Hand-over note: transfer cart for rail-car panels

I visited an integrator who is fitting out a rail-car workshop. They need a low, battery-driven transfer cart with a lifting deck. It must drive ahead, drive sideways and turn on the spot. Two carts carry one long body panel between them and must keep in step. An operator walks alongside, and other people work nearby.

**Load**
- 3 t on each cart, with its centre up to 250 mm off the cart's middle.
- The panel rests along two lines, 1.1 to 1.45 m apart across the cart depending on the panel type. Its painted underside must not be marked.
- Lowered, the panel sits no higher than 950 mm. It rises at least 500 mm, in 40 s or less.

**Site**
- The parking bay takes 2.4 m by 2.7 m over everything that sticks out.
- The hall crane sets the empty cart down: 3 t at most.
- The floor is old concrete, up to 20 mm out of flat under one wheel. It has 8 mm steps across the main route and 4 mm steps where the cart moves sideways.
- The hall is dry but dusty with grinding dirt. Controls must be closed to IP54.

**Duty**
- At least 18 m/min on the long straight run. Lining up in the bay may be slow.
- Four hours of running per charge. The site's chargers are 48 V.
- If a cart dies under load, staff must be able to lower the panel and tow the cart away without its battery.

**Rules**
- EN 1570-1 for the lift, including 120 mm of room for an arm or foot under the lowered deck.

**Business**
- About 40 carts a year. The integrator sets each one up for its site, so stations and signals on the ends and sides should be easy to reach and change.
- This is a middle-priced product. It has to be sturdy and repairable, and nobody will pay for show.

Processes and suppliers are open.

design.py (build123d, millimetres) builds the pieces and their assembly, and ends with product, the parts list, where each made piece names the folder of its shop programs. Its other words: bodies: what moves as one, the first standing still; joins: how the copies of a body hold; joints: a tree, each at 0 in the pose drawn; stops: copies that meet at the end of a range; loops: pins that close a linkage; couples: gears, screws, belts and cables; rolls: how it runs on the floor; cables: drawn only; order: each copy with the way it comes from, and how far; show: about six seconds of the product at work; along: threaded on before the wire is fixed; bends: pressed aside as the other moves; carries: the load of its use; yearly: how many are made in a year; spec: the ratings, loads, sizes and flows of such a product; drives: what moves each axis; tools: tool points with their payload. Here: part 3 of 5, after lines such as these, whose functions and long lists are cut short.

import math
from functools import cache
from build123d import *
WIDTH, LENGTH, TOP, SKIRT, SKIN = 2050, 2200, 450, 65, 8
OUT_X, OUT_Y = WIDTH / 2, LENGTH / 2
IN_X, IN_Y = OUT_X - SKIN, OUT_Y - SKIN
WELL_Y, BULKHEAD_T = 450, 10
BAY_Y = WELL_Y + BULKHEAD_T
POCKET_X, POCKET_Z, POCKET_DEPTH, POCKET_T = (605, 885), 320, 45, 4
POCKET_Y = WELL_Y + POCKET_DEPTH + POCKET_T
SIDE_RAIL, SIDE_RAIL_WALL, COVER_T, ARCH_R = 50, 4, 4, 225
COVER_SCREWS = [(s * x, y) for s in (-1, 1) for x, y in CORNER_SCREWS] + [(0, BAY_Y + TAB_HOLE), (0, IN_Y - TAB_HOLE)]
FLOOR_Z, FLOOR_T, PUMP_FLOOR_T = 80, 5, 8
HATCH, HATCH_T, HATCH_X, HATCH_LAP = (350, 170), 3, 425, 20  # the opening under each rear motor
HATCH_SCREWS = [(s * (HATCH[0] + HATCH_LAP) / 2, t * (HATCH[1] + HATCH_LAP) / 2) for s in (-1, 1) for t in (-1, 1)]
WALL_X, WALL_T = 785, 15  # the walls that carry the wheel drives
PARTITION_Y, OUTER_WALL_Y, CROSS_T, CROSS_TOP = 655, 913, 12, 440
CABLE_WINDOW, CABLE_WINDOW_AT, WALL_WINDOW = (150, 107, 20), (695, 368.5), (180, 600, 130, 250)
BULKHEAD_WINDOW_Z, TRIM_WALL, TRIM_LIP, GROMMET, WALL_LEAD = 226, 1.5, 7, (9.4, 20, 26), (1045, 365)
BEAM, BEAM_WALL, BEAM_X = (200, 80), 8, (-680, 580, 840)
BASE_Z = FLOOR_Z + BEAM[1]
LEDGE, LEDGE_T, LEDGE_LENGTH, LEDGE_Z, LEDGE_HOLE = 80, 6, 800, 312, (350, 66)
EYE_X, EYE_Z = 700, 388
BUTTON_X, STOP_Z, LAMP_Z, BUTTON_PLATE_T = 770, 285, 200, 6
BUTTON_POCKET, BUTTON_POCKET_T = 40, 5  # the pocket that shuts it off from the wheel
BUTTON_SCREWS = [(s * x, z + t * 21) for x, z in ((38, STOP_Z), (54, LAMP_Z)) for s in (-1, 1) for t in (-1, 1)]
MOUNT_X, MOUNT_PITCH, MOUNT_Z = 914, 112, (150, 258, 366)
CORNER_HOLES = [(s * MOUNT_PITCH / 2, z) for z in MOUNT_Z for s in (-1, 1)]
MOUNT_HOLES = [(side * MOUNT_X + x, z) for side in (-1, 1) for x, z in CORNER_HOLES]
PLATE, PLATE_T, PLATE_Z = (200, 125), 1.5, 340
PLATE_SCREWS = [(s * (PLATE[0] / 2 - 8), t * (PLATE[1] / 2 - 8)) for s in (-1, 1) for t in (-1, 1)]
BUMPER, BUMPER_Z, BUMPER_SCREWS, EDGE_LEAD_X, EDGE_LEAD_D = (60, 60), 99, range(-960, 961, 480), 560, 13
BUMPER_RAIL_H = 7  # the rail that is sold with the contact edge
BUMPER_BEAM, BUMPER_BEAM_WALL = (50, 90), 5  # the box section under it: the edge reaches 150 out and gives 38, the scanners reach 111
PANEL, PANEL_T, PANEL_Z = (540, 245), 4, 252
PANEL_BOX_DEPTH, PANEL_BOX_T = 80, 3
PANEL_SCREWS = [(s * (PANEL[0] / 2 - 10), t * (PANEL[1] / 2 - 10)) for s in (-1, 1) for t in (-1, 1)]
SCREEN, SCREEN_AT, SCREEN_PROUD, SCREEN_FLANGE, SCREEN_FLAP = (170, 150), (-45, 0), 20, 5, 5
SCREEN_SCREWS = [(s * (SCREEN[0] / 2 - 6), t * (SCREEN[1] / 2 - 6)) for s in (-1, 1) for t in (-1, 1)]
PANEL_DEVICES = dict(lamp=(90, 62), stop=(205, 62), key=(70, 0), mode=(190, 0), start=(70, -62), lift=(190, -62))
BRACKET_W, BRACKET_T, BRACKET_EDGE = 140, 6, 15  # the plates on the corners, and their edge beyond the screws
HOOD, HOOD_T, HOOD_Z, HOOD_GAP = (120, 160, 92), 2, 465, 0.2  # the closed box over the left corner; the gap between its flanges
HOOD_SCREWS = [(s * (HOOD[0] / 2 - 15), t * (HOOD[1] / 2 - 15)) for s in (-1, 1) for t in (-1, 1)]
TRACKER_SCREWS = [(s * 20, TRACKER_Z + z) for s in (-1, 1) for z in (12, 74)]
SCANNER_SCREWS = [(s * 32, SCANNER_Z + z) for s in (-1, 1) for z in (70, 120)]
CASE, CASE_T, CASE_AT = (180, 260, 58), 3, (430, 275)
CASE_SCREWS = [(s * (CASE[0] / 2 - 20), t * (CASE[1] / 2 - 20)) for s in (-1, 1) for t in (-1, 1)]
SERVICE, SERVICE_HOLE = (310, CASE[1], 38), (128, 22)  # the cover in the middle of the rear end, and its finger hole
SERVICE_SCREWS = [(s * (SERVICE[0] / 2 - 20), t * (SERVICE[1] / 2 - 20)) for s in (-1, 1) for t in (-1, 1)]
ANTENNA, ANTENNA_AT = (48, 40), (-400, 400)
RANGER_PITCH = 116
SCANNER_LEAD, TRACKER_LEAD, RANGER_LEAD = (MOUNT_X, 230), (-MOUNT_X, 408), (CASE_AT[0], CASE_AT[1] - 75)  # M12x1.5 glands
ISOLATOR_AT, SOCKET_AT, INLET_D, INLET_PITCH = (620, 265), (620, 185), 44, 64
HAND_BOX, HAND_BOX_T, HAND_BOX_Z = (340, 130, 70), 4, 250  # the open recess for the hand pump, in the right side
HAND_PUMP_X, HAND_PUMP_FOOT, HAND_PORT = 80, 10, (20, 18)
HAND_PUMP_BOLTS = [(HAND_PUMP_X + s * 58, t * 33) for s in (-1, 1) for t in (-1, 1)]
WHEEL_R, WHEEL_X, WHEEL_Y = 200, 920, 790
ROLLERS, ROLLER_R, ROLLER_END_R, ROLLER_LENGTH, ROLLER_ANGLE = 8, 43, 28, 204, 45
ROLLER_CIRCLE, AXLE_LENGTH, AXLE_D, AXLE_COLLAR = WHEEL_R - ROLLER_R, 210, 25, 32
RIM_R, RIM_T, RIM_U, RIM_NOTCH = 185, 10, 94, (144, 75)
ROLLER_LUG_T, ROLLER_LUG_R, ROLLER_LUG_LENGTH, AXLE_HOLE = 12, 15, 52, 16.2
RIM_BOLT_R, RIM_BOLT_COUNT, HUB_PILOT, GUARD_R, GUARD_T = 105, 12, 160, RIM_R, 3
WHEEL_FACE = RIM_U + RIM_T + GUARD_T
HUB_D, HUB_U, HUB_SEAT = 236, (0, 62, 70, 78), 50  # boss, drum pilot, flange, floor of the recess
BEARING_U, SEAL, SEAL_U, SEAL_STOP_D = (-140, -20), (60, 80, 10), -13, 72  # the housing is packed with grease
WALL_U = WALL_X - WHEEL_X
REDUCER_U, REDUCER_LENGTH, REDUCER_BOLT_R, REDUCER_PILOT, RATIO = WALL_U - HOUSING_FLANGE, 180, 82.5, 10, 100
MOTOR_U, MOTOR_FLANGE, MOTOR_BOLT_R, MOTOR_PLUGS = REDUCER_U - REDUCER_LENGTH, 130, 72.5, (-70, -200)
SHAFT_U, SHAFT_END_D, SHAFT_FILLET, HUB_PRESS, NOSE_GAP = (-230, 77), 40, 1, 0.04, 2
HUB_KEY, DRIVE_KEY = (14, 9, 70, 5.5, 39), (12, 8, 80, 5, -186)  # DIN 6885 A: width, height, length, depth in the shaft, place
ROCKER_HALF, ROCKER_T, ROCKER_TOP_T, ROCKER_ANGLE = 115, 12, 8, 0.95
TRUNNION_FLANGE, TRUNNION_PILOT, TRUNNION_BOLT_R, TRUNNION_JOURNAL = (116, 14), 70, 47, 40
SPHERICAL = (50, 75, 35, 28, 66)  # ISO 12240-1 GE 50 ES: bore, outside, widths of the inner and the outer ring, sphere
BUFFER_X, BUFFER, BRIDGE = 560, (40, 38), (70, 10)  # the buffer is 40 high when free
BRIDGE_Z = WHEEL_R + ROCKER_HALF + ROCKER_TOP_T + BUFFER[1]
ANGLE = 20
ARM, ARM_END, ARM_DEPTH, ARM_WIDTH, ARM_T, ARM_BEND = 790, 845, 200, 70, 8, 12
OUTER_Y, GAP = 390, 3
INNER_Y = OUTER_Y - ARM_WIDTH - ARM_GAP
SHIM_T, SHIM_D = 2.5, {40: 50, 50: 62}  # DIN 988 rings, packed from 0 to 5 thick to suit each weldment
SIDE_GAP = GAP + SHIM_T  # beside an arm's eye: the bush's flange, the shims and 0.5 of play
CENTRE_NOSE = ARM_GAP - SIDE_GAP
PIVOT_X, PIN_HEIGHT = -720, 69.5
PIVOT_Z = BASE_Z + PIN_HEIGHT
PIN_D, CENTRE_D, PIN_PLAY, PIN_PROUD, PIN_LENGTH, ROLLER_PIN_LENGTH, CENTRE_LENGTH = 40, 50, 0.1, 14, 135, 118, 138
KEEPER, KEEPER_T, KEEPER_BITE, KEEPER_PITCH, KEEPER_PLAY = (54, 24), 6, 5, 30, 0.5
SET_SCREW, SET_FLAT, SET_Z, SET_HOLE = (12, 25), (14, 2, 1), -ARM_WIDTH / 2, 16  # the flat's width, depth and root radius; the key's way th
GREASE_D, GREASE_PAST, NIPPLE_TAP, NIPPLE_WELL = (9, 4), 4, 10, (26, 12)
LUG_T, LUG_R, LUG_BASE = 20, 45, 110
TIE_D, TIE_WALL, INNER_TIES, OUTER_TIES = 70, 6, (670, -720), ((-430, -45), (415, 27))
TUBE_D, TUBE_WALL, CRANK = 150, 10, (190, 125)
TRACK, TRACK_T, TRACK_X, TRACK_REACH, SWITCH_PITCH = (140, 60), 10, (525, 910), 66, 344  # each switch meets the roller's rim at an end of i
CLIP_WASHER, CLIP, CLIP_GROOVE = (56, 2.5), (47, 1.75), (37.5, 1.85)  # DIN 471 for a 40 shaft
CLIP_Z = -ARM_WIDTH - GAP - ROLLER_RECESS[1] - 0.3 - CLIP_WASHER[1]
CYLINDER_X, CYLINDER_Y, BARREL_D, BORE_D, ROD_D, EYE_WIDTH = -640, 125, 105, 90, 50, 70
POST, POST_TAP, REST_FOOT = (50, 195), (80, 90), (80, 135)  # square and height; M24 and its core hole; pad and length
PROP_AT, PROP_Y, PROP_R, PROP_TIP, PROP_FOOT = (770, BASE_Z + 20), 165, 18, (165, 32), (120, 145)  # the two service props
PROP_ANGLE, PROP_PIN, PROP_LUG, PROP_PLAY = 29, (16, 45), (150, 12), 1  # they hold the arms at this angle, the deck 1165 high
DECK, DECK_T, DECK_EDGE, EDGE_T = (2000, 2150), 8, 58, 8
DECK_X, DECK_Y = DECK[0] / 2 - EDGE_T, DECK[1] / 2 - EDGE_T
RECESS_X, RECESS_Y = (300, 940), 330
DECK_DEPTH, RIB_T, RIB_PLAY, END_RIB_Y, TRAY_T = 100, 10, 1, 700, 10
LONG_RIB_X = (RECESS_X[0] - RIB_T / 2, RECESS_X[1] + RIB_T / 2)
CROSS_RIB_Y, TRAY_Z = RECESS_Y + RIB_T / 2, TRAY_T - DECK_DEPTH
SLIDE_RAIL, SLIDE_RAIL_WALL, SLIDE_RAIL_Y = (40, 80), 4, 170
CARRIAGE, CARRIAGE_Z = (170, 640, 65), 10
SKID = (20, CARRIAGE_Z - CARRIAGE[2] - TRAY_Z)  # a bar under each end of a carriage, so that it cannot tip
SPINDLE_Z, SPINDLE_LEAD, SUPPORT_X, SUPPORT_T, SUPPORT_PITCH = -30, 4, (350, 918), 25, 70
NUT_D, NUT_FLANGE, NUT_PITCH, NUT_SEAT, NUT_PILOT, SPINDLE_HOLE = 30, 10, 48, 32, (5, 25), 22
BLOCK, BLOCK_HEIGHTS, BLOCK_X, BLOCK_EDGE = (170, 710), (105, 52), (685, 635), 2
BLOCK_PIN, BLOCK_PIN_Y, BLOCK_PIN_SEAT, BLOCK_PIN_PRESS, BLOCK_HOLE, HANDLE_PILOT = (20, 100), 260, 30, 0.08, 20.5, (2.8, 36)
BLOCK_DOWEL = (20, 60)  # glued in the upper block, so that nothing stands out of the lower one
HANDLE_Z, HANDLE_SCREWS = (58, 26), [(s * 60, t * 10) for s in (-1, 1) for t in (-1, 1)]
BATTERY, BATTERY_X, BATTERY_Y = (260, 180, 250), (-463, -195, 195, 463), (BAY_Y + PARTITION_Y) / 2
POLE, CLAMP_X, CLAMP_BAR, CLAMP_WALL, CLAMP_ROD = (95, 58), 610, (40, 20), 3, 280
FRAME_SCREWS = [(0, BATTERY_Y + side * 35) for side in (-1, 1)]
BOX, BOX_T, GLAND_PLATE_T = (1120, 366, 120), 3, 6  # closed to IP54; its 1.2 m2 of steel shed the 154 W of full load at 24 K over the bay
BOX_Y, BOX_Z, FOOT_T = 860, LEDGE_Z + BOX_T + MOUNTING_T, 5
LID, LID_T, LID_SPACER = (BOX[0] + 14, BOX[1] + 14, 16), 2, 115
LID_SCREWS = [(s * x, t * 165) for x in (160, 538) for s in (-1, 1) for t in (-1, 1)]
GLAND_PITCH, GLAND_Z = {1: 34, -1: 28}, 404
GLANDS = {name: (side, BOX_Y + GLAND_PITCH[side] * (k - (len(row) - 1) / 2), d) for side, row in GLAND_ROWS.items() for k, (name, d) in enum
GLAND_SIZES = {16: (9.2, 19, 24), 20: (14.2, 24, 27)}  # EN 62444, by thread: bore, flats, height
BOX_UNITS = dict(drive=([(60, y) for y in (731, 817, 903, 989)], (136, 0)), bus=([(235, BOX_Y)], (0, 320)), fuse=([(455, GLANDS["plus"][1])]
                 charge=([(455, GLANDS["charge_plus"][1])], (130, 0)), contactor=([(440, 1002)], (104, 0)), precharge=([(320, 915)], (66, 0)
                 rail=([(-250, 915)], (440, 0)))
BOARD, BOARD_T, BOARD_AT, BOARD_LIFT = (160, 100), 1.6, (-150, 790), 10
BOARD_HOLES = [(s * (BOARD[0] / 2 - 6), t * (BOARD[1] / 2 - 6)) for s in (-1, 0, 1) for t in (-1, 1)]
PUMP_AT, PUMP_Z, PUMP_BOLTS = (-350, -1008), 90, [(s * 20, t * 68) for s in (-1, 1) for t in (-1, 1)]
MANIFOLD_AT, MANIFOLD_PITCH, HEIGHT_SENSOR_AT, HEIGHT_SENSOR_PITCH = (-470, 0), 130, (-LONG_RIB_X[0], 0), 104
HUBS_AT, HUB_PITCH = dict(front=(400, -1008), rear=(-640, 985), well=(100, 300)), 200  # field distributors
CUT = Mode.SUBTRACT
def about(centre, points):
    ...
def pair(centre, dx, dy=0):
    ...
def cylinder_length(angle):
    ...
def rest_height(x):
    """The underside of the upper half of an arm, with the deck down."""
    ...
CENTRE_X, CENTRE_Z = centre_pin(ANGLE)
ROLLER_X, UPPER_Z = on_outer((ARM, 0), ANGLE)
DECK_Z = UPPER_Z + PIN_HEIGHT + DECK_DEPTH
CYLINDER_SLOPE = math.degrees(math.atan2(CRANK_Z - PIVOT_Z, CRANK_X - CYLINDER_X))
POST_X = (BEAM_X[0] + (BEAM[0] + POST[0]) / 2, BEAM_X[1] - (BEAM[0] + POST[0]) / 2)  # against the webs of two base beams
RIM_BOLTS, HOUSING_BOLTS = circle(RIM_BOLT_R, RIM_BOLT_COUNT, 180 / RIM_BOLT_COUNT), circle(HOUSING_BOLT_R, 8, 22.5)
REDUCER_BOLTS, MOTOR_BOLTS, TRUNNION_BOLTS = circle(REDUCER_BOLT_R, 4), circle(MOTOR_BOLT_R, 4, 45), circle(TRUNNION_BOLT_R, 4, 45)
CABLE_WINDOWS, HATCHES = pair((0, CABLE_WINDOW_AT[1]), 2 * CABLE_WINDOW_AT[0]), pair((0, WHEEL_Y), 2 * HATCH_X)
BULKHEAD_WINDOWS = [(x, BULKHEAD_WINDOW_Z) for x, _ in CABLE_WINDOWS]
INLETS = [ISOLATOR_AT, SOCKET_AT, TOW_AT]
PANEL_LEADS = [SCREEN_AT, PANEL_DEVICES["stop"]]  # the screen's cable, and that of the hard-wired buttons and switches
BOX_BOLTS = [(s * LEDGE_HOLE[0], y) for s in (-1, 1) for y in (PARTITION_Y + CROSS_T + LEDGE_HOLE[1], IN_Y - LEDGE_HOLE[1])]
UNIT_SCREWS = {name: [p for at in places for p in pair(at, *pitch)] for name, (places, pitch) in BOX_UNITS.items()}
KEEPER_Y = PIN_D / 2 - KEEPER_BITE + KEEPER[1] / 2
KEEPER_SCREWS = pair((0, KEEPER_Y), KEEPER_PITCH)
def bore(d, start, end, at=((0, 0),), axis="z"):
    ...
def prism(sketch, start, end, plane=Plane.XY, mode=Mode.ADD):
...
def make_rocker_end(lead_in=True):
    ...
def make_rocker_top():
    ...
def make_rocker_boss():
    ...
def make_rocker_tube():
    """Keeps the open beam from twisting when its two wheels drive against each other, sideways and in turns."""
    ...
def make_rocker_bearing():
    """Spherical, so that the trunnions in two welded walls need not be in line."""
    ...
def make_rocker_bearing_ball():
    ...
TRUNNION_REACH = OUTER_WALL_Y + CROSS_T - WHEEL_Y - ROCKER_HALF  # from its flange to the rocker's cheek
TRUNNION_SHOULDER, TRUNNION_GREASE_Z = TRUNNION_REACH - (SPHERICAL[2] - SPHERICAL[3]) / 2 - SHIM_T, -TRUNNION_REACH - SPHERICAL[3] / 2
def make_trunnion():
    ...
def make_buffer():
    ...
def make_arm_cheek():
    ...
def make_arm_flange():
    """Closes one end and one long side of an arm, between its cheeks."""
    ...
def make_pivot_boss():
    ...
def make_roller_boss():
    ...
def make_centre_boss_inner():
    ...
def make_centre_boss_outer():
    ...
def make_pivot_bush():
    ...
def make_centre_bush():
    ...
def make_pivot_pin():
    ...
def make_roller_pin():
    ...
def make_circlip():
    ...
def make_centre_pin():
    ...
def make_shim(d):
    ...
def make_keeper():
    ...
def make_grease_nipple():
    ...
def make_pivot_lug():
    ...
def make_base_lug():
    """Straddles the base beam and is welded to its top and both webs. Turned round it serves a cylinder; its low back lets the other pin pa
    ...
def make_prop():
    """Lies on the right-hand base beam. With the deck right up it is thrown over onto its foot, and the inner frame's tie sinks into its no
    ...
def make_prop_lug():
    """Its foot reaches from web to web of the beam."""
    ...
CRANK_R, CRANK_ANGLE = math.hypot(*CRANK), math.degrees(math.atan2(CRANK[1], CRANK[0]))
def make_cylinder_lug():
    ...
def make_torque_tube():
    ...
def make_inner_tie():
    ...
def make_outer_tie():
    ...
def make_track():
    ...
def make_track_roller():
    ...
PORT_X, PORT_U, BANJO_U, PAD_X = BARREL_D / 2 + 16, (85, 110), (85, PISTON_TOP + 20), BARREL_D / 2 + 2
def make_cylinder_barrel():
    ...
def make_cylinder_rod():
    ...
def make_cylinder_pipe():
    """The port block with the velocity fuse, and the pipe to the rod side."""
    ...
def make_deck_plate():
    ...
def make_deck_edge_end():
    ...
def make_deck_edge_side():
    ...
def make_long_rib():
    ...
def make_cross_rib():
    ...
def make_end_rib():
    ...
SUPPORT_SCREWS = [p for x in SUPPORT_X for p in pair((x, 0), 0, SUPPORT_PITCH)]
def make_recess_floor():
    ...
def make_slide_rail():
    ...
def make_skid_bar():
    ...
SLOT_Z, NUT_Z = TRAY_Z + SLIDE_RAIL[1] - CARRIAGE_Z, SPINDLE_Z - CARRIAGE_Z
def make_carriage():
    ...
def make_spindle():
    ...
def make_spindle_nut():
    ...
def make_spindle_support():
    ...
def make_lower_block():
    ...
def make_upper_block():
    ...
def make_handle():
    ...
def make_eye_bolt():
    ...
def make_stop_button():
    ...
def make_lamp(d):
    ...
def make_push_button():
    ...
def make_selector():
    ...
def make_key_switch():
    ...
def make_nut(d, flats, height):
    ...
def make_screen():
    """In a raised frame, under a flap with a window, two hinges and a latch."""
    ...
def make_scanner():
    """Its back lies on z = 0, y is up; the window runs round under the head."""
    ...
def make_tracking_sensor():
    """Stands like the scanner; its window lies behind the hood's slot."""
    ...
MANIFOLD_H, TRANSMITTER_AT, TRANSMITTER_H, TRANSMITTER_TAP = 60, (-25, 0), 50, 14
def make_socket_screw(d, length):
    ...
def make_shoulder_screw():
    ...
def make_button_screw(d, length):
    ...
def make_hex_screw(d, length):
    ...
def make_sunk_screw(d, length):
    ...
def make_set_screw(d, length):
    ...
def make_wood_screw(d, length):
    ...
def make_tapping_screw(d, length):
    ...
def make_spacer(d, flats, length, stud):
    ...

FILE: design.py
@cache
def make_gland():
    with BuildPart() as part:
        turned([(3.3, -8), (6, -8), (6, 5.5), (8.35, 5.5), (8.35, 16.5), (6, 22), (3.3, 22)])
        prism(hexagon(15), 0, 3.5)
        bore(6.6, 0, 3.5)
    return part.part


@cache
def make_box_gland(d):
    inside, flats, height = GLAND_SIZES[d]
    with BuildPart() as part:
        turned([(0, -GLAND_PLATE_T), (d / 2, -GLAND_PLATE_T, 0.5), (d / 2, 0), (flats / 2 - 1, 0), (flats / 2 - 1, height, 3), (0, height)])
        prism(hexagon(flats), 0, 4)
        prism(hexagon(flats), 9, height - 6)
        bore(inside, -GLAND_PLATE_T, height)
    return part.part


@cache
def make_edge_trim(window, t):
    """A U-section strip round a window in a plate that is t thick."""
    shape = lambda more: rounded(window[0] + 2 * more, window[1] + 2 * more, window[2] + more)
    with BuildPart() as part:
        prism(shape(TRIM_LIP), -TRIM_WALL, t + TRIM_WALL)
        prism(shape(TRIM_LIP + 1) - shape(0), 0, t, mode=CUT)
        prism(shape(-TRIM_WALL), -TRIM_WALL, t + TRIM_WALL, mode=CUT)
    return part.part


@cache
def make_grommet():
    inside, groove, lip = (d / 2 for d in GROMMET)
    with BuildPart() as part:
        turned([(inside, -3), (lip, -3, 2), (lip, 0), (groove, 0), (groove, PANEL_BOX_T), (groove + 1, PANEL_BOX_T), (groove - 1, PANEL_BOX_T + 5), (inside, PANEL_BOX_T + 5)])
    return part.part


@cache
def make_round(d, start, end, chamfer=0.5, inside=0):
    with BuildPart() as part:
        turned([(inside / 2, start), (d / 2, start, chamfer), (d / 2, end, chamfer), (inside / 2, end)])
    return part.part


# ================================================================ where each copy stands
X, Y, Z = (1, 0, 0), (0, 1, 0), (0, 0, 1)
UP, DOWN, RIGHT, LEFT, AFT, FORE = [0, 0, 1], [0, 0, -1], [1, 0, 0], [-1, 0, 0], [0, 1, 0], [0, -1, 0]
HALF_TURN, FLIP, UPRIGHT = Rot(0, 0, 180), Rot(0, 180, 0), Rot(90, 0, 0)
BAYS = [HALF_TURN, Location()]  # front, rear
SIDES = [Location(), HALF_TURN]  # right, left


def frame(origin, x_dir, z_dir):
    return Plane(origin=origin, x_dir=x_dir, z_dir=z_dir).location


def facing(way, x, y, z):
    """Upright, with its z along way x Y."""
    return Pos(x, y, z) * (HALF_TURN if way > 0 else Location()) * UPRIGHT


def lengthwise(x, y=0, z=0):
    return frame((x, y, z), Y, X)


def spread(places, points, z=0, flip=False):
    return [place * Pos(x, y, z) * (FLIP if flip else Location()) for place in places for x, y in points]


def lifted(places, z, flip=False):
    return spread(places, [(0, 0)], z, flip)


def on_frame(scissor, point, across, way, roll=0):
    """On a scissor frame, at a point of its side view and so far from the middle; its z faces out (way 1) or in (-1)."""
    return [scissor * Pos(*point, side * across) * Rot(0, 0, roll) * (FLIP if side * way < 0 else Location()) for side in (1, -1)]


def both(x, y, z, way, roll=0):
    """At the front and at the rear; its z faces away from the middle (way 1) or toward it (-1)."""
    return [facing(side * way, x, side * y, z) * Rot(0, 0, roll) for side in (-1, 1)]


ENDS = both(0, OUT_Y, 0, 1)
PANEL_FACE = frame((-OUT_X, 0, PANEL_Z), FORE, LEFT)
CASE_FACE, SERVICE_FACE, ISOLATOR_FACE, SOCKET_FACE, TOW_FACE = (facing(1, x, OUT_Y, z) for x, z in (CASE_AT, (0, CASE_AT[1]), *INLETS))
HOOD_FACE, SCANNER_FACE = (facing(1, side * MOUNT_X, OUT_Y, 0) for side in (-1, 1))
SCANNER_FACES = [SCANNER_FACE, HALF_TURN * SCANNER_FACE]  # rear, front

HOOD_SEAT = HOOD_FACE * Pos(0, HOOD_Z, BRACKET_T)
HAND_PUMP = lengthwise(IN_X - HAND_BOX[2] + HAND_BOX_T, 0, HAND_BOX_Z)
BUTTON_FACES = spread(ENDS, pair((0, 0), 2 * BUTTON_X))
CORNERS = dict(zip(("front right", "front left", "rear right", "rear left"), ((1, -1), (-1, -1), (1, 1), (-1, 1))))
WHEELS = [frame((sx * WHEEL_X, sy * WHEEL_Y, WHEEL_R), DOWN, (sx, 0, 0)) for sx, sy in CORNERS.values()]
HANDS = [-sx * sy for sx, sy in CORNERS.values()]
ROLLER_PLACES = [w * Rot(0, 0, k * 360 / ROLLERS) * Pos(ROLLER_CIRCLE, 0, 0) * Rot(-hand * ROLLER_ANGLE, 0, 0) for w, hand in zip(WHEELS, HANDS) for k in range(ROLLERS)]
# each wheel's inner half is its outer half, turned over
HALVES = [(w * side, hand) for w, hand in zip(WHEELS, HANDS) for side in (Rot(180, 0, 0), Location())]
ROLLER_LUGS = [half * Rot(0, 0, k * 360 / ROLLERS) * Pos(ROLLER_CIRCLE, 0, 0) * Rot(-hand * ROLLER_ANGLE, 0, 0) * Pos(0, 0, (AXLE_LENGTH + ROLLER_LUG_T) / 2) * Rot(90 - 90 * hand, 0, 0)
               for half, hand in HALVES for k in range(ROLLERS)]
WALL_SIDES = [(BAYS[sy > 0], sx * sy) for sx, sy in CORNERS.values()]
BULKHEADS = [bay * facing(-1, 0, BAY_Y, 0) for bay in BAYS]
CROSS_WALLS = [bay * facing(-1, 0, PARTITION_Y + CROSS_T, 0) for bay in BAYS] + [facing(-1, 0, -OUTER_WALL_Y, 0)]
POCKETS = [bay * facing(-1, side * sum(POCKET_X) / 2, POCKET_Y, (TOP + POCKET_Z - POCKET_T) / 2) for bay in BAYS for side in (-1, 1)]
PANEL_BOX = PANEL_FACE * Pos(0, 0, -SKIN - PANEL_BOX_DEPTH)
MOTOR_HATCHES = spread([Location()], HATCHES, FLOOR_Z - FLOOR_T, True)
BEARING_PLACES = [w * place for w in WHEELS for place in (Pos(0, 0, BEARING_U[1]) * FLIP, Pos(0, 0, BEARING_U[0]))]
ROCKER_FACES = [facing(way, 0, way * ROCKER_HALF - WHEEL_Y, WHEEL_R) for way in (-1, 1)]
TRUNNIONS = lifted(ROCKER_FACES, TRUNNION_REACH)
OUTER = Pos(CENTRE_X, 0, CENTRE_Z) * Rot(0, -ANGLE, 0) * UPRIGHT
INNER = Pos(CENTRE_X, 0, CENTRE_Z) * HALF_TURN * Rot(0, -ANGLE, 0) * UPRIGHT
ARMS = [scissor * Pos(0, 0, side * (y - ARM_WIDTH / 2)) for scissor, y in ((OUTER, OUTER_Y), (INNER, INNER_Y)) for side in (1, -1)]
FORK, ARM_FORK = EYE_WIDTH / 2 + GAP + LUG_T, ARM_WIDTH / 2 + SIDE_GAP + LUG_T  # from the middle of a cylinder's eye, and of an arm's, to the outside of its lugs
OUTER_MID, INNER_MID = OUTER_Y - ARM_WIDTH / 2, INNER_Y - ARM_WIDTH / 2
PINS = dict(foot=both(PIVOT_X, OUTER_MID - ARM_FORK, PIVOT_Z, -1), base=both(CYLINDER_X, CYLINDER_Y + FORK, PIVOT_Z, 1),
            crank=on_frame(INNER, CRANK, CYLINDER_Y + FORK, 1, 180)[::-1], deck=both(PIVOT_X, INNER_MID - ARM_FORK, UPPER_Z, -1, 180),
            lower=on_frame(INNER, (-ARM, 0), INNER_Y - ARM_WIDTH, -1, 90)[::-1], upper=on_frame(OUTER, (ARM, 0), OUTER_Y, 1, -90), centre=on_frame(OUTER, (0, 0), OUTER_Y, 1))
PIVOT_PINS, ROLLER_PINS, CENTRE_PINS = PINS["foot"] + PINS["base"] + PINS["crank"] + PINS["deck"], PINS["lower"] + PINS["upper"], PINS["centre"]
PIVOT_BOSSES = on_frame(OUTER, (-ARM, 0), OUTER_Y, 1) + on_frame(INNER, (ARM, 0), INNER_Y, 1)
CENTRE_BOSSES = on_frame(INNER, (0, 0), INNER_Y, 1)
TRACK_ROLLERS = both(ROLLER_X, INNER_Y + GAP, PIVOT_Z, -1) + both(ROLLER_X, OUTER_Y - ARM_WIDTH - GAP, UPPER_Z, 1)
TRACK_MID, LOWER_TRACK_Y, UPPER_TRACK_Y = sum(TRACK_X) / 2, INNER_Y + TRACK_REACH, OUTER_Y - ARM_WIDTH - TRACK_REACH
RESTS = [Pos(x, side * y, 0) * turned_round for x, y, turned_round in zip(POST_X, (INNER_MID, OUTER_MID), SIDES[::-1]) for side in (-1, 1)]
PROPS = [facing(-1, PROP_AT[0], side * PROP_Y, PROP_AT[1]) for side in (-1, 1)]
SWITCHES = [facing(1, x, LOWER_TRACK_Y, BASE_Z + TRACK[0] / 2) for x, _ in pair((TRACK_MID, 0), SWITCH_PITCH)]
CYLINDERS = [Pos(CYLINDER_X, y, PIVOT_Z) * Rot(0, 90 - CYLINDER_SLOPE, 0) * HALF_TURN for y in (-CYLINDER_Y, CYLINDER_Y)]
RECESSES = [side * Pos(0, 0, DECK_Z) for side in SIDES]
CARRIAGES = [recess * Pos(x, 0, CARRIAGE_Z) for recess, x in zip(RECESSES, BLOCK_X)]
NUTS = [c * lengthwise(-CARRIAGE[0] / 2, 0, NUT_Z) for c in CARRIAGES]
HANDLES = [c * p for c in CARRIAGES for z in (HANDLE_Z[0], BLOCK_HEIGHTS[0] + HANDLE_Z[1]) for p in both(0, BLOCK[1] / 2, z, 1)]
FLOOR, BOX_FLOOR, PUMP = Pos(0, 0, FLOOR_Z), Pos(0, 0, BOX_Z), Pos(*PUMP_AT, FLOOR_Z)
RAIL_AT = BOX_UNITS["rail"][0][0]
# place on the rail, width, height
MODULES = dict(release=(-190, 35, 62), relay=(-145, 45, 70), terminals=(-70, 90, 46), fuses=(5, 45, 70), edges=(45, 22.5, 70), scanner=(72, 22.5, 70), radio=(120, 54, 62),
               monitor=(180, 45, 70))
BOX_LID = Pos(0, BOX_Y, BOX_Z + LID_SPACER + LID_T)
BOX_GLANDS = {size: [frame((side * BOX[0] / 2, y, GLAND_Z), Z, (side, 0, 0)) for side, y, d in GLANDS.values() if d == size] for size in (12, 16, 20)}
BATTERY_TOP = FLOOR_Z + BATTERY[2]
DEVICES = {name: PANEL_FACE * Pos(*at, PANEL_T) for name, at in PANEL_DEVICES.items()}
STOPS, LAMPS = spread(BUTTON_FACES, [(0, STOP_Z)], BUTTON_PLATE_T), spread(BUTTON_FACES, [(0, LAMP_Z)], BUTTON_PLATE_T)
NUT_H = 5

AT = {
    # chassis
    "Well floor": [Pos(0, 0, FLOOR_Z - FLOOR_T)],
    "Bulkhead": BULKHEADS,
    "Base beam": [facing(-1, x, 0, FLOOR_Z + BEAM[1] / 2) for x in BEAM_X],
    "Bulkhead pocket": POCKETS,
    "Battery floor": [bay * Pos(0, 0, FLOOR_Z - FLOOR_T) for bay in BAYS],
    "Battery frame": [bay * Pos(0, 0, FLOOR_Z) for bay in BAYS],
    "Cross wall": CROSS_WALLS,
    "Wheel wall front": [HALF_TURN * lengthwise(x) for x in (-WALL_X - WALL_T, WALL_X)],
    "Wheel wall rear": [lengthwise(x) for x in (WALL_X, -WALL_X - WALL_T)],
    "Button pocket": [bay * Pos(side * (WALL_X + WALL_T + BUTTON_POCKET / 2), 0, 0) for bay, side in WALL_SIDES],
    "Button pocket back": [bay * lengthwise(side * (WALL_X + WALL_T + BUTTON_POCKET + BUTTON_POCKET_T / 2)) for bay, side in WALL_SIDES],
    "Pump floor": [Pos(0, 0, FLOOR_Z - PUMP_FLOOR_T)],
    "Rear floor": [Pos(0, 0, FLOOR_Z - FLOOR_T)],
    "End plate front": [facing(-1, 0, -IN_Y, 0)],
    "End plate rear": [facing(-1, 0, OUT_Y, 0)],
    "Side plate right": [lengthwise(IN_X)],
    "Side plate left": [lengthwise(-OUT_X)],
    "Side rail": [facing(-1, side * (IN_X - SIDE_RAIL / 2), 0, TOP - SIDE_RAIL / 2) for side in (1, -1)],
    "Wheel box top": [HALF_TURN * Pos(0, 0, TOP) * FLIP, HALF_TURN * Pos(0, 0, TOP - SKIN), Pos(0, 0, TOP - SKIN), Pos(0, 0, TOP) * FLIP],
    "Cover tab": [bay * p for bay in BAYS for p in (Pos(0, BAY_Y, TOP - SKIN), Pos(0, IN_Y, TOP - SKIN) * HALF_TURN)],
    "Buffer bridge": spread([Pos(0, -WHEEL_Y, BRIDGE_Z)], pair((0, 0), 2 * BUFFER_X)),
    "Box ledge": [frame((0, PARTITION_Y + CROSS_T, LEDGE_Z), AFT, LEFT), frame((0, IN_Y, LEDGE_Z), FORE, RIGHT)],
    "Eye boss": [frame((sx * EYE_X, sy * IN_Y, EYE_Z), (sx, 0, 0), (0, -sy, 0)) for sx, sy in CORNERS.values()],
    "Bumper beam": [side * frame((0, -OUT_Y - BUMPER_BEAM[1] / 2, BUMPER_Z), Z, X) for side in SIDES],
    "Panel box": [PANEL_BOX],
    "Hand pump box": lifted([HAND_PUMP], -HAND_BOX_T),
    "Rest post": lifted(RESTS, FLOOR_Z),
    "Rest nut": lifted(RESTS, FLOOR_Z + POST[1]),
    "Rest foot": [p * Pos(0, 0, rest_height(p.position.X)) for p in RESTS],
    "Base lug": [facing(way, x, side * y + t * (fork - LUG_T / 2), PIVOT_Z) for way, x, y, fork in ((-1, PIVOT_X, OUTER_MID, ARM_FORK), (1, CYLINDER_X, CYLINDER_Y, FORK))
                 for side in (-1, 1) for t in (-1, 1)],
    "Pivot lug": [p * Pos(0, 0, z) for p in PINS["deck"] for z in (-LUG_T / 2, LUG_T / 2 - 2 * ARM_FORK)],
    "Prop lug": [p * Pos(0, 0, side * (LUG_T / 2 + PROP_PLAY + PROP_LUG[1] / 2)) for p in PROPS for side in (-1, 1)],
    "Prop": PROPS,
    "Prop pin": PROPS,
    "Track": [frame((TRACK_MID, side * LOWER_TRACK_Y, BASE_Z + TRACK[0] / 2), Z, (side, 0, 0)) for side in (-1, 1)]
    + [frame((TRACK_MID, side * UPPER_TRACK_Y, DECK_Z - DECK_DEPTH - TRACK[0] / 2), Z, (-side, 0, 0)) for side in (-1, 1)],
    "Cover": [bay * Pos(0, 0, TOP) for bay in BAYS],
    "Cover screw": spread(BAYS, COVER_SCREWS, TOP + COVER_T),
    "Motor hatch": MOTOR_HATCHES,
    "Hatch screw": spread(MOTOR_HATCHES, HATCH_SCREWS, HATCH_T),
    "Wall trim": spread(CROSS_WALLS, CABLE_WINDOWS),
    "Pocket trim": spread(BULKHEADS, BULKHEAD_WINDOWS),
    "Grommet": spread([PANEL_BOX], PANEL_LEADS),
    # rocker
    "Rocker cheek": lifted(ROCKER_FACES, -ROCKER_T),
    "Rocker end": [lengthwise(x, -WHEEL_Y, WHEEL_R) for x in (WALL_X, -WALL_X - WALL_T)],
    "Rocker top": [Pos(0, -WHEEL_Y, WHEEL_R + ROCKER_HALF)],
    "Rocker boss": ROCKER_FACES,
    "Rocker tube": [facing(-1, 0, -WHEEL_Y, WHEEL_R)],
    "Rocker bearing": lifted(ROCKER_FACES, -SPHERICAL[3] / 2),
    "Rocker bearing ball": lifted(ROCKER_FACES, -SPHERICAL[3] / 2),
    "Trunnion": TRUNNIONS,
    "Trunnion screw": spread(TRUNNIONS, TRUNNION_BOLTS, TRUNNION_FLANGE[1]),
    "Buffer": spread([Pos(0, -WHEEL_Y, BRIDGE_Z - BUFFER[1])], pair((0, 0), 2 * BUFFER_X)),
    # wheel drives
    "Bearing housing": WHEELS,
    "Housing screw": spread(WHEELS, HOUSING_BOLTS, WALL_U + WALL_T),
    "Lip seal": lifted(WHEELS, SEAL_U),
    "Bearing cup": BEARING_PLACES,
    "Bearing cone": BEARING_PLACES,
    "Wheel shaft": WHEELS,
    "Hub key": WHEELS,
    "Drive key": WHEELS,
    "Shim ring": lifted(WHEELS, REDUCER_U + REDUCER_PILOT),
    "Reducer case": lifted(WHEELS, REDUCER_U),
    "Reducer output": lifted(WHEELS, REDUCER_U),
    "Reducer input": lifted(WHEELS, REDUCER_U),
    "Reducer screw": spread(WHEELS, REDUCER_BOLTS, REDUCER_U - 14, True),
    "Motor stator": lifted(WHEELS, MOTOR_U),
    "Motor rotor": lifted(WHEELS, MOTOR_U),
    "Motor screw": spread(WHEELS, MOTOR_BOLTS, MOTOR_U - 12, True),
    # wheels
    "Wheel hub": WHEELS,
    "Wheel drum": lifted(WHEELS, (HUB_U[2] - RIM_U) / 2),
    "Rim": [half * Pos(0, 0, RIM_U + RIM_T / 2) * Rot(90 - 90 * hand, 0, 0) for half, hand in HALVES],
    "Roller lug": ROLLER_LUGS,
    "Wheel guard": [w * Pos(0, 0, WHEEL_FACE - GUARD_T / 2) * Rot(0, 0, (1 - hand) * 180 / RIM_BOLT_COUNT) for w, hand in zip(WHEELS, HANDS)],
    "Rim screw": spread(WHEELS, RIM_BOLTS, WHEEL_FACE),
    "Roller": ROLLER_PLACES,
    "Roller axle": ROLLER_PLACES,
    "Axle screw": [p * end * Pos(0, 0, AXLE_LENGTH / 2 + ROLLER_LUG_T) for p in ROLLER_PLACES for end in (Location(), FLIP)],
    "Hub washer": lifted(WHEELS, HUB_U[3]),
    "Hub screw": lifted(WHEELS, HUB_U[3] + 8),
    # scissor
    "Arm cheek": [arm * Pos(0, 0, z) for arm in ARMS for z in (-ARM_WIDTH / 2, ARM_WIDTH / 2 - ARM_T)],
    "Arm flange": [arm * side for arm in ARMS for side in SIDES],
    "Pivot boss": PIVOT_BOSSES,
    "Roller boss": PINS["upper"] + PINS["lower"][::-1],
    "Centre boss outer": CENTRE_PINS,
    "Centre boss inner": CENTRE_BOSSES,
    "Outer tie": [OUTER * Pos(*at) for at in OUTER_TIES],
    "Inner tie": [INNER * Pos(s, 0) for s in INNER_TIES],
    "Torque tube": [INNER],
    "Cylinder lug": [INNER * Pos(0, 0, side * CYLINDER_Y + way * (FORK - LUG_T / 2)) * Rot(0, 0, CRANK_ANGLE) for side in (-1, 1) for way in (-side, side)],
    "Pivot bush": [p * side for p in PIVOT_BOSSES for side in (Location(), Pos(0, 0, -ARM_WIDTH) * FLIP)] + TRACK_ROLLERS,
    "Centre bush": lifted(CENTRE_BOSSES, CENTRE_NOSE),
    "Pivot shim": [p * Pos(0, 0, z) for p in PINS["foot"] + PINS["deck"] for z in (-LUG_T - SHIM_T, LUG_T - 2 * ARM_FORK)],
    "Centre shim": lifted(CENTRE_PINS, -ARM_WIDTH - SHIM_T) + lifted(TRUNNIONS, -TRUNNION_SHOULDER - SHIM_T),
    "Track roller": TRACK_ROLLERS,
    "Pivot pin": PIVOT_PINS,
    "Roller pin": ROLLER_PINS,
    "Roller washer": lifted(ROLLER_PINS, CLIP_Z),
    "Circlip": lifted(ROLLER_PINS, CLIP_Z),
    "Centre pin": CENTRE_PINS,
    "Keeper": spread(PIVOT_PINS, [(0, KEEPER_Y)]),
    "Keeper screw": spread(PIVOT_PINS, KEEPER_SCREWS, KEEPER_T),
    "Set screw": [p * frame((0, d / 2 - SET_FLAT[1] + SET_SCREW[1], SET_Z), X, Y) for places, d in ((ROLLER_PINS, PIN_D), (CENTRE_PINS, CENTRE_D)) for p in places],
    "Grease nipple": lifted(PIVOT_PINS, PIN_PROUD) + lifted(ROLLER_PINS + CENTRE_PINS, -NIPPLE_WELL[1]) + lifted(TRUNNIONS, TRUNNION_FLANGE[1]),
    "Cylinder barrel": CYLINDERS,
    "Cylinder pipe": CYLINDERS,
    "Banjo bolt": [place * lengthwise(PORT_X + 14, 0, u) for place in CYLINDERS for u in BANJO_U],
    "Cylinder rod": lifted(CYLINDERS, cylinder_length(ANGLE)),
    # deck
    "Deck plate": lifted(RECESSES, -DECK_T),
    "Deck edge end": both(0, DECK_Y, DECK_Z, 1),
    "Deck edge side": [recess * lengthwise(DECK_X) for recess in RECESSES],
    "Cross rib": both(0, CROSS_RIB_Y, DECK_Z, 1),
    "End rib": both(0, END_RIB_Y, DECK_Z, 1),
    "Long rib": [recess * lengthwise(x) for recess in RECESSES for x in LONG_RIB_X],
    "Recess floor": lifted(RECESSES, -DECK_DEPTH),
    "Slide rail": [recess * lengthwise(sum(RECESS_X) / 2, y, TRAY_Z + SLIDE_RAIL[1] / 2) for recess in RECESSES for y in (-SLIDE_RAIL_Y, SLIDE_RAIL_Y)],
    "Skid bar": [recess * lengthwise(sum(RECESS_X) / 2, side * (CARRIAGE[1] - SKID[0]) / 2, TRAY_Z + SKID[1] / 2) for recess in RECESSES for side in (-1, 1)],
    "Spindle support": spread(RECESSES, [(x, 0) for x in SUPPORT_X], TRAY_Z),
    "Support screw": spread(RECESSES, SUPPORT_SCREWS, TRAY_Z + 12),
    "Spindle": [recess * lengthwise(0, 0, SPINDLE_Z) for recess in RECESSES],
    "Spindle nut": NUTS,
    "Nut screw": spread(NUTS, pair((0, 0), NUT_PITCH), -NUT_FLANGE, True),
    "Carriage": CARRIAGES,
    "Block pin": spread(CARRIAGES, pair((0, 0), 0, 2 * BLOCK_PIN_Y), -BLOCK_PIN_SEAT),
    "Block dowel": spread(CARRIAGES, pair((0, 0), 0, 2 * BLOCK_PIN_Y), BLOCK_HEIGHTS[0] + BLOCK_PIN_SEAT - BLOCK_DOWEL[1]),
    "Lower block": CARRIAGES,
    "Upper block": lifted(CARRIAGES, BLOCK_HEIGHTS[0]),
    "Handle": HANDLES,
    "Handle screw": spread(HANDLES, HANDLE_SCREWS, 2.5),
    # fittings
    "Eye bolt": spread(ENDS, pair((0, EYE_Z), 2 * EYE_X)),
    "Button plate": BUTTON_FACES,
    "Button plate screw": spread(BUTTON_FACES, BUTTON_SCREWS, BUTTON_PLATE_T),
    "Stop button": STOPS + [DEVICES["stop"]],
    "Signal lamp": LAMPS,
    "Pilot lamp": [DEVICES["lamp"]],
    "Selector": [DEVICES["mode"]],
    "Key switch": [DEVICES["key"]],
    "Lift switch": [DEVICES["lift"]],
    "Start button": [DEVICES["start"]],
    "Device nut": lifted(STOPS + LAMPS, -BUTTON_PLATE_T - NUT_H) + lifted(DEVICES.values(), -PANEL_T - NUT_H),
    "Mount screw": spread(ENDS[:1], MOUNT_HOLES[len(CORNER_HOLES):]) + spread([HOOD_FACE], CORNER_HOLES[:2]) + spread(SCANNER_FACES, CORNER_HOLES[4:]),
    "Rating plate": [ENDS[0] * Pos(0, PLATE_Z)],
    "Rating plate screw": spread([ENDS[0] * Pos(0, PLATE_Z)], PLATE_SCREWS, PLATE_T),
    "Bumper rail": [side * frame((0, -OUT_Y - BUMPER_BEAM[1], BUMPER_Z), Z, X) for side in SIDES],
    "Contact edge": [side * frame((0, -OUT_Y - BUMPER_BEAM[1], BUMPER_Z), Z, X) for side in SIDES],
    "Bumper screw": spread(ENDS, [(x, BUMPER_Z) for x in BUMPER_SCREWS], BUMPER_BEAM[1] + BUMPER_RAIL_H),
    "Panel": [PANEL_FACE],
    "Panel screw": spread([PANEL_FACE], PANEL_SCREWS, PANEL_T),
    "Screen": spread([PANEL_FACE], [SCREEN_AT], PANEL_T),
    "Screen screw": spread([PANEL_FACE], about(SCREEN_AT, SCREEN_SCREWS), PANEL_T + SCREEN_FLANGE),
    "Hood plate": [HOOD_FACE],
    "Tracking sensor": lifted([HOOD_FACE], BRACKET_T),
    "Hood spacer": spread([HOOD_SEAT], HOOD_SCREWS),
    "Scanner hood": lifted([HOOD_SEAT], HOOD[2], True),
    "Hood screw": spread([HOOD_SEAT], HOOD_SCREWS, HOOD[2]),
    "Scanner plate": SCANNER_FACES,
    "Scanner": lifted(SCANNER_FACES, BRACKET_T),
    "Scanner screw": spread([HOOD_FACE], TRACKER_SCREWS, 0, True) + spread(SCANNER_FACES, SCANNER_SCREWS, 0, True),
    "Bracket screw": spread([HOOD_FACE], HOOD_MOUNTS, BRACKET_T) + spread(SCANNER_FACES, SCANNER_MOUNTS, BRACKET_T),
    "Range sensor": [CASE_FACE],
    "Sensor case": lifted([CASE_FACE], CASE[2], True),
    "Case spacer": spread([CASE_FACE], CASE_SCREWS),
    "Gland": [bay * facing(-1, -EDGE_LEAD_X, IN_Y, BUMPER_Z) for bay in BAYS] + [facing(1, x, OUT_Y, z) for x, z in (TRACKER_LEAD, RANGER_LEAD)]
    + [lengthwise(-WALL_X, *WALL_LEAD), lengthwise(WALL_X, *WALL_LEAD) * FLIP, facing(-1, SCANNER_LEAD[0], IN_Y, SCANNER_LEAD[1])] + BOX_GLANDS[12]
    + [HALF_TURN * lengthwise(WALL_X, *WALL_LEAD) * FLIP, HALF_TURN * facing(-1, SCANNER_LEAD[0], IN_Y, SCANNER_LEAD[1])],
    "Service spacer": spread([SERVICE_FACE], SERVICE_SCREWS),
    "Service cover": lifted([SERVICE_FACE], SERVICE[2], True),
    "Case screw": spread([CASE_FACE], CASE_SCREWS, CASE[2]) + spread([SERVICE_FACE], SERVICE_SCREWS, SERVICE[2]),
    "Antenna": [facing(1, ANTENNA_AT[0], OUT_Y, ANTENNA_AT[1])],
    "Isolator": [ISOLATOR_FACE],
    "Charge socket": [SOCKET_FACE],
    "Tow socket": [TOW_FACE],
    "Inlet screw": spread([ISOLATOR_FACE, SOCKET_FACE, TOW_FACE], pair((0, 0), INLET_PITCH), FOOT_T),
    # supply, hydraulics and controls
    "Battery": [bay * Pos(x, BATTERY_Y, FLOOR_Z) for bay in BAYS for x in BATTERY_X],
    "Battery clamp": [bay * lengthwise(0, BATTERY_Y, BATTERY_TOP) for bay in BAYS],
    "Clamp rod": spread(BAYS, pair((0, BATTERY_Y), 2 * CLAMP_X), (FLOOR_Z - FLOOR_T + BATTERY_TOP + CLAMP_WALL + CLAMP_ROD) / 2),
    "Clamp nut": spread(BAYS, pair((0, BATTERY_Y), 2 * CLAMP_X), FLOOR_Z - FLOOR_T, True) + spread(BAYS, pair((0, BATTERY_Y), 2 * CLAMP_X), BATTERY_TOP + CLAMP_WALL),
    "Power unit": [PUMP],
    "Pump screw": spread([PUMP], PUMP_BOLTS, 8),
    "Manifold": spread([FLOOR], [MANIFOLD_AT]),
    "Pressure transmitter": spread([FLOOR], about(MANIFOLD_AT, [TRANSMITTER_AT]), MANIFOLD_H - 10),
    "Hand pump": [HAND_PUMP],
    "Hand pump screw": spread([HAND_PUMP], HAND_PUMP_BOLTS, HAND_PUMP_FOOT),
    "Hand pump nut": spread([HAND_PUMP], HAND_PUMP_BOLTS, -HAND_BOX_T, True),
    "Height sensor": spread([FLOOR], [HEIGHT_SENSOR_AT]),
    "Distributor": spread([FLOOR], HUBS_AT.values()),
    "Foot screw": spread([FLOOR], pair(HEIGHT_SENSOR_AT, 0, HEIGHT_SENSOR_PITCH) + [p for at in HUBS_AT.values() for p in pair(at, HUB_PITCH)], FOOT_T)
    + spread([CASE_FACE], pair((0, 0), RANGER_PITCH), FOOT_T) + spread([FLOOR], pair(MANIFOLD_AT, 0, MANIFOLD_PITCH), FOOT_T) + spread(BAYS, FRAME_SCREWS, FLOOR_Z + FLOOR_T),
    "Proximity switch": SWITCHES,
    "Switch nut": SWITCHES,
    "Control box": [Pos(0, BOX_Y, LEDGE_Z)],
    "Gland plate right": [lengthwise(BOX[0] / 2 - GLAND_PLATE_T)],
    "Gland plate left": [lengthwise(-BOX[0] / 2)],
    "Signal gland": BOX_GLANDS[16],
    "Power gland": BOX_GLANDS[20],
    "Lid spacer": spread([BOX_LID], LID_SCREWS, -LID_T - LID_SPACER),
    "Box lid": lifted([BOX_LID], 0, True),
    "Lid seal": lifted([BOX_LID], -LID_T, True),
    "Lid screw": spread([BOX_LID], LID_SCREWS),
    "Mounting plate": [Pos(0, 0, LEDGE_Z + BOX_T)],
    "Box screw": spread([BOX_FLOOR], BOX_BOLTS),
    "Servo drive": spread([BOX_FLOOR], BOX_UNITS["drive"][0]),
    "Bus block": spread([BOX_FLOOR], BOX_UNITS["bus"][0]),
    "Fuse holder": spread([BOX_FLOOR], BOX_UNITS["fuse"][0]),
    "Contactor": spread([BOX_FLOOR], BOX_UNITS["contactor"][0]),
    "Charge fuse": spread([BOX_FLOOR], BOX_UNITS["charge"][0]),
    "Precharge unit": spread([BOX_FLOOR], BOX_UNITS["precharge"][0]),
    "Converter": spread([BOX_FLOOR], BOX_UNITS["converter"][0]),
    "DIN rail": spread([BOX_FLOOR], [RAIL_AT]),

    "Unit screw": spread([BOX_FLOOR], [p for name, points in UNIT_SCREWS.items() if name != "rail" for p in points], FOOT_T),
    "Rail screw": spread([BOX_FLOOR], UNIT_SCREWS["rail"], 1),
    "Safety relay": spread([BOX_FLOOR], about(RAIL_AT, [(MODULES["relay"][0], 0)])),
    "Terminal block": spread([BOX_FLOOR], about(RAIL_AT, [(MODULES["terminals"][0], 0)])),
    "Radio receiver": spread([BOX_FLOOR], about(RAIL_AT, [(MODULES["radio"][0], 0)])),
    "Edge evaluator": spread([BOX_FLOOR], about(RAIL_AT, [(MODULES["edges"][0], 0)])),
    "Scanner relay": spread([BOX_FLOOR], about(RAIL_AT, [(MODULES["scanner"][0], 0)])),
    "Speed monitor": spread([BOX_FLOOR], about(RAIL_AT, [(MODULES["monitor"][0], 0)])),
    "Branch fuses": spread([BOX_FLOOR], about(RAIL_AT, [(MODULES["fuses"][0], 0)])),
    "Release relay": spread([BOX_FLOOR], about(RAIL_AT, [(MODULES["release"][0], 0)])),
    "Board spacer": spread([BOX_FLOOR], about(BOARD_AT, BOARD_HOLES)),
    "Controller board": spread([BOX_FLOOR], [BOARD_AT], BOARD_LIFT),
    "Board screw": spread([BOX_FLOOR], about(BOARD_AT, BOARD_HOLES), BOARD_LIFT + BOARD_T),
}

if __name__ == "__main__":
    assembly = Compound(children=[
        *[p * make_well_floor() for p in AT["Well floor"]],  # Well floor
        *[p * make_bulkhead() for p in AT["Bulkhead"]],  # Bulkhead
        *[p * make_base_beam() for p in AT["Base beam"]],  # Base beam
        *[p * make_bulkhead_pocket() for p in AT["Bulkhead pocket"]],  # Bulkhead pocket
        *[p * make_battery_floor() for p in AT["Battery floor"]],  # Battery floor
        *[p * make_battery_frame() for p in AT["Battery frame"]],  # Battery frame
        *[p * make_cross_wall() for p in AT["Cross wall"]],  # Cross wall
        *[p * make_wheel_wall_front() for p in AT["Wheel wall front"]],  # Wheel wall front
        *[p * make_wheel_wall_rear() for p in AT["Wheel wall rear"]],  # Wheel wall rear
        *[p * make_button_pocket() for p in AT["Button pocket"]],  # Button pocket
        *[p * make_button_pocket_back() for p in AT["Button pocket back"]],  # Button pocket back
        *[p * make_pump_floor() for p in AT["Pump floor"]],  # Pump floor
        *[p * make_rear_floor() for p in AT["Rear floor"]],  # Rear floor
        *[p * make_end_plate_front() for p in AT["End plate front"]],  # End plate front
        *[p * make_end_plate_rear() for p in AT["End plate rear"]],  # End plate rear
        *[p * make_side_plate_right() for p in AT["Side plate right"]],  # Side plate right
        *[p * make_side_plate_left() for p in AT["Side plate left"]],  # Side plate left
        *[p * make_side_rail() for p in AT["Side rail"]],  # Side rail
        *[p * make_wheel_box_top() for p in AT["Wheel box top"]],  # Wheel box top
        *[p * make_cover_tab() for p in AT["Cover tab"]],  # Cover tab
        *[p * make_buffer_bridge() for p in AT["Buffer bridge"]],  # Buffer bridge
        *[p * make_box_ledge() for p in AT["Box ledge"]],  # Box ledge
        *[p * make_eye_boss() for p in AT["Eye boss"]],  # Eye boss
        *[p * make_bumper_beam() for p in AT["Bumper beam"]],  # Bumper beam
        *[p * make_panel_box() for p in AT["Panel box"]],  # Panel box
        *[p * make_hand_pump_box() for p in AT["Hand pump box"]],  # Hand pump box
        *[p * make_rest_post() for p in AT["Rest post"]],  # Rest post
        *[p * make_nut(24, 36, 12) for p in AT["Rest nut"]],  # Rest nut
        *[p * make_rest_foot() for p in AT["Rest foot"]],  # Rest foot
        *[p * make_base_lug() for p in AT["Base lug"]],  # Base lug
        *[p * make_pivot_lug() for p in AT["Pivot lug"]],  # Pivot lug
        *[p * make_prop_lug() for p in AT["Prop lug"]],  # Prop lug
        *[p * make_prop() for p in AT["Prop"]],  # Prop
        *[p * make_round(PROP_PIN[0], -PROP_PIN[1] / 2, PROP_PIN[1] / 2, 1) for p in AT["Prop pin"]],  # Prop pin
        *[p * make_track() for p in AT["Track"]],  # Track
        *[p * make_cover() for p in AT["Cover"]],  # Cover
        *[p * make_button_screw(8, 12) for p in AT["Cover screw"]],  # Cover screw
        *[p * make_motor_hatch() for p in AT["Motor hatch"]],  # Motor hatch
        *[p * make_button_screw(5, 8) for p in AT["Hatch screw"]],  # Hatch screw
        *[p * make_edge_trim(CABLE_WINDOW, CROSS_T) for p in AT["Wall trim"]],  # Wall trim
        *[p * make_edge_trim(CABLE_WINDOW, BULKHEAD_T) for p in AT["Pocket trim"]],  # Pocket trim
        *[p * make_grommet() for p in AT["Grommet"]],  # Grommet
        *[p * make_rocker_cheek() for p in AT["Rocker cheek"]],  # Rocker cheek
        *[p * make_rocker_end() for p in AT["Rocker end"]],  # Rocker end
        *[p * make_rocker_top() for p in AT["Rocker top"]],  # Rocker top
        *[p * make_rocker_boss() for p in AT["Rocker boss"]],  # Rocker boss
        *[p * make_rocker_tube() for p in AT["Rocker tube"]],  # Rocker tube
        *[p * make_rocker_bearing() for p in AT["Rocker bearing"]],  # Rocker bearing
        *[p * make_rocker_bearing_ball() for p in AT["Rocker bearing ball"]],  # Rocker bearing ball
        *[p * make_trunnion() for p in AT["Trunnion"]],  # Trunnion
        *[p * make_hex_screw(10, 25) for p in AT["Trunnion screw"]],  # Trunnion screw
        *[p * make_buffer() for p in AT["Buffer"]],  # Buffer
        *[p * make_bearing_housing() for p in AT["Bearing housing"]],  # Bearing housing
        *[p * make_socket_screw(10, 30) for p in AT["Housing screw"]],  # Housing screw
        *[p * make_lip_seal() for p in AT["Lip seal"]],  # Lip seal
        *[p * make_bearing_cup() for p in AT["Bearing cup"]],  # Bearing cup
        *[p * make_bearing_cone() for p in AT["Bearing cone"]],  # Bearing cone
        *[p * make_wheel_shaft() for p in AT["Wheel shaft"]],  # Wheel shaft
        *[p * make_key(HUB_KEY, HUB_SEAT) for p in AT["Hub key"]],  # Hub key
        *[p * make_key(DRIVE_KEY, SHAFT_END_D) for p in AT["Drive key"]],  # Drive key
        *[p * make_shim_ring() for p in AT["Shim ring"]],  # Shim ring
        *[p * make_reducer_case() for p in AT["Reducer case"]],  # Reducer case
        *[p * make_reducer_output() for p in AT["Reducer output"]],  # Reducer output
        *[p * make_reducer_input() for p in AT["Reducer input"]],  # Reducer input
        *[p * make_socket_screw(10, 30) for p in AT["Reducer screw"]],  # Reducer screw
        *[p * make_motor_stator() for p in AT["Motor stator"]],  # Motor stator
        *[p * make_motor_rotor() for p in AT["Motor rotor"]],  # Motor rotor
        *[p * make_socket_screw(8, 25) for p in AT["Motor screw"]],  # Motor screw
        *[p * make_wheel_hub() for p in AT["Wheel hub"]],  # Wheel hub
        *[p * make_wheel_drum() for p in AT["Wheel drum"]],  # Wheel drum
        *[p * make_rim() for p in AT["Rim"]],  # Rim
        *[p * make_roller_lug() for p in AT["Roller lug"]],  # Roller lug
        *[p * make_wheel_guard() for p in AT["Wheel guard"]],  # Wheel guard
        *[p * make_hex_screw(10, 30) for p in AT["Rim screw"]],  # Rim screw
        *[p * make_roller() for p in AT["Roller"]],  # Roller
        *[p * make_roller_axle() for p in AT["Roller axle"]],  # Roller axle
        *[p * make_shoulder_screw() for p in AT["Axle screw"]],  # Axle screw
        *[p * make_hub_washer() for p in AT["Hub washer"]],  # Hub washer
        *[p * make_hex_screw(16, 40) for p in AT["Hub screw"]],  # Hub screw
        *[p * make_arm_cheek() for p in AT["Arm cheek"]],  # Arm cheek
        *[p * make_arm_flange() for p in AT["Arm flange"]],  # Arm flange
        *[p * make_pivot_boss() for p in AT["Pivot boss"]],  # Pivot boss
        *[p * make_roller_boss() for p in AT["Roller boss"]],  # Roller boss
        *[p * make_centre_boss_outer() for p in AT["Centre boss outer"]],  # Centre boss outer
        *[p * make_centre_boss_inner() for p in AT["Centre boss inner"]],  # Centre boss inner
        *[p * make_outer_tie() for p in AT["Outer tie"]],  # Outer tie
        *[p * make_inner_tie() for p in AT["Inner tie"]],  # Inner tie
        *[p * make_torque_tube() for p in AT["Torque tube"]],  # Torque tube
        *[p * make_cylinder_lug() for p in AT["Cylinder lug"]],  # Cylinder lug
        *[p * make_pivot_bush() for p in AT["Pivot bush"]],  # Pivot bush
        *[p * make_centre_bush() for p in AT["Centre bush"]],  # Centre bush
        *[p * make_shim(PIN_D) for p in AT["Pivot shim"]],  # Pivot shim
        *[p * make_shim(CENTRE_D) for p in AT["Centre shim"]],  # Centre shim
        *[p * make_track_roller() for p in AT["Track roller"]],  # Track roller
        *[p * make_pivot_pin() for p in AT["Pivot pin"]],  # Pivot pin
        *[p * make_roller_pin() for p in AT["Roller pin"]],  # Roller pin
        *[p * make_round(CLIP_WASHER[0], 0, CLIP_WASHER[1], 0.2, PIN_D + 0.2) for p in AT["Roller washer"]],  # Roller washer
        *[p * make_circlip() for p in AT["Circlip"]],  # Circlip
        *[p * make_centre_pin() for p in AT["Centre pin"]],  # Centre pin
        *[p * make_keeper() for p in AT["Keeper"]],  # Keeper
        *[p * make_hex_screw(8, 16) for p in AT["Keeper screw"]],  # Keeper screw
        *[p * make_set_screw(*SET_SCREW) for p in AT["Set screw"]],  # Set screw
        *[p * make_grease_nipple() for p in AT["Grease nipple"]],  # Grease nipple
        *[p * make_cylinder_barrel() for p in AT["Cylinder barrel"]],  # Cylinder barrel
        *[p * make_cylinder_pipe() for p in AT["Cylinder pipe"]],  # Cylinder pipe
        *[p * make_hex_screw(14, 40) for p in AT["Banjo bolt"]],  # Banjo bolt
        *[p * make_cylinder_rod() for p in AT["Cylinder rod"]],  # Cylinder rod
        *[p * make_deck_plate() for p in AT["Deck plate"]],  # Deck plate
        *[p * make_deck_edge_end() for p in AT["Deck edge end"]],  # Deck edge end
        *[p * make_deck_edge_side() for p in AT["Deck edge side"]],  # Deck edge side
        *[p * make_cross_rib() for p in AT["Cross rib"]],  # Cross rib
        *[p * make_end_rib() for p in AT["End rib"]],  # End rib
        *[p * make_long_rib() for p in AT["Long rib"]],  # Long rib
        *[p * make_recess_floor() for p in AT["Recess floor"]],  # Recess floor
        *[p * make_slide_rail() for p in AT["Slide rail"]],  # Slide rail
        *[p * make_skid_bar() for p in AT["Skid bar"]],  # Skid bar
        *[p * make_spindle_support() for p in AT["Spindle support"]],  # Spindle support
        *[p * make_socket_screw(8, 20) for p in AT["Support screw"]],  # Support screw
        *[p * make_spindle() for p in AT["Spindle"]],  # Spindle
        *[p * make_spindle_nut() for p in AT["Spindle nut"]],  # Spindle nut
        *[p * make_tapping_screw(6.3, 32) for p in AT["Nut screw"]],  # Nut screw
        *[p * make_carriage() for p in AT["Carriage"]],  # Carriage
        *[p * make_round(BLOCK_PIN[0], 0, BLOCK_PIN[1], 2) for p in AT["Block pin"]],  # Block pin
        *[p * make_round(BLOCK_DOWEL[0] - 0.1, 0, BLOCK_DOWEL[1], 2) for p in AT["Block dowel"]],  # Block dowel
        *[p * make_lower_block() for p in AT["Lower block"]],  # Lower block
        *[p * make_upper_block() for p in AT["Upper block"]],  # Upper block
        *[p * make_handle() for p in AT["Handle"]],  # Handle
        *[p * make_wood_screw(4, 35) for p in AT["Handle screw"]],  # Handle screw
        *[p * make_eye_bolt() for p in AT["Eye bolt"]],  # Eye bolt
        *[p * make_button_plate() for p in AT["Button plate"]],  # Button plate
        *[p * make_button_screw(6, 14) for p in AT["Button plate screw"]],  # Button plate screw
        *[p * make_stop_button() for p in AT["Stop button"]],  # Stop button
        *[p * make_lamp(45) for p in AT["Signal lamp"]],  # Signal lamp
        *[p * make_lamp(45) for p in AT["Pilot lamp"]],  # Pilot lamp
        *[p * make_selector() for p in AT["Selector"]],  # Selector
        *[p * make_key_switch() for p in AT["Key switch"]],  # Key switch
        *[p * make_selector() for p in AT["Lift switch"]],  # Lift switch
        *[p * make_push_button() for p in AT["Start button"]],  # Start button
        *[p * make_nut(22, 27, NUT_H) for p in AT["Device nut"]],  # Device nut
        *[p * make_button_screw(8, 12) for p in AT["Mount screw"]],  # Mount screw
        *[p * make_rating_plate() for p in AT["Rating plate"]],  # Rating plate
        *[p * make_button_screw(5, 8) for p in AT["Rating plate screw"]],  # Rating plate screw
        *[p * make_bumper_rail() for p in AT["Bumper rail"]],  # Bumper rail
        *[p * make_contact_edge() for p in AT["Contact edge"]],  # Contact edge
        *[p * make_button_screw(6, 16) for p in AT["Bumper screw"]],  # Bumper screw
        *[p * make_panel() for p in AT["Panel"]],  # Panel
        *[p * make_button_screw(6, 12) for p in AT["Panel screw"]],  # Panel screw
        *[p * make_screen() for p in AT["Screen"]],  # Screen
        *[p * make_button_screw(4, 10) for p in AT["Screen screw"]],  # Screen screw
        *[p * make_hood_plate() for p in AT["Hood plate"]],  # Hood plate
        *[p * make_tracking_sensor() for p in AT["Tracking sensor"]],  # Tracking sensor
        *[p * make_spacer(6, 10, HOOD[2] - HOOD_T, FOOT_T) for p in AT["Hood spacer"]],  # Hood spacer
        *[p * make_scanner_hood() for p in AT["Scanner hood"]],  # Scanner hood
        *[p * make_button_screw(6, 12) for p in AT["Hood screw"]],  # Hood screw
        *[p * make_scanner_plate() for p in AT["Scanner plate"]],  # Scanner plate
        *[p * make_scanner() for p in AT["Scanner"]],  # Scanner
        *[p * make_sunk_screw(5, 16) for p in AT["Scanner screw"]],  # Scanner screw
        *[p * make_button_screw(8, 16) for p in AT["Bracket screw"]],  # Bracket screw
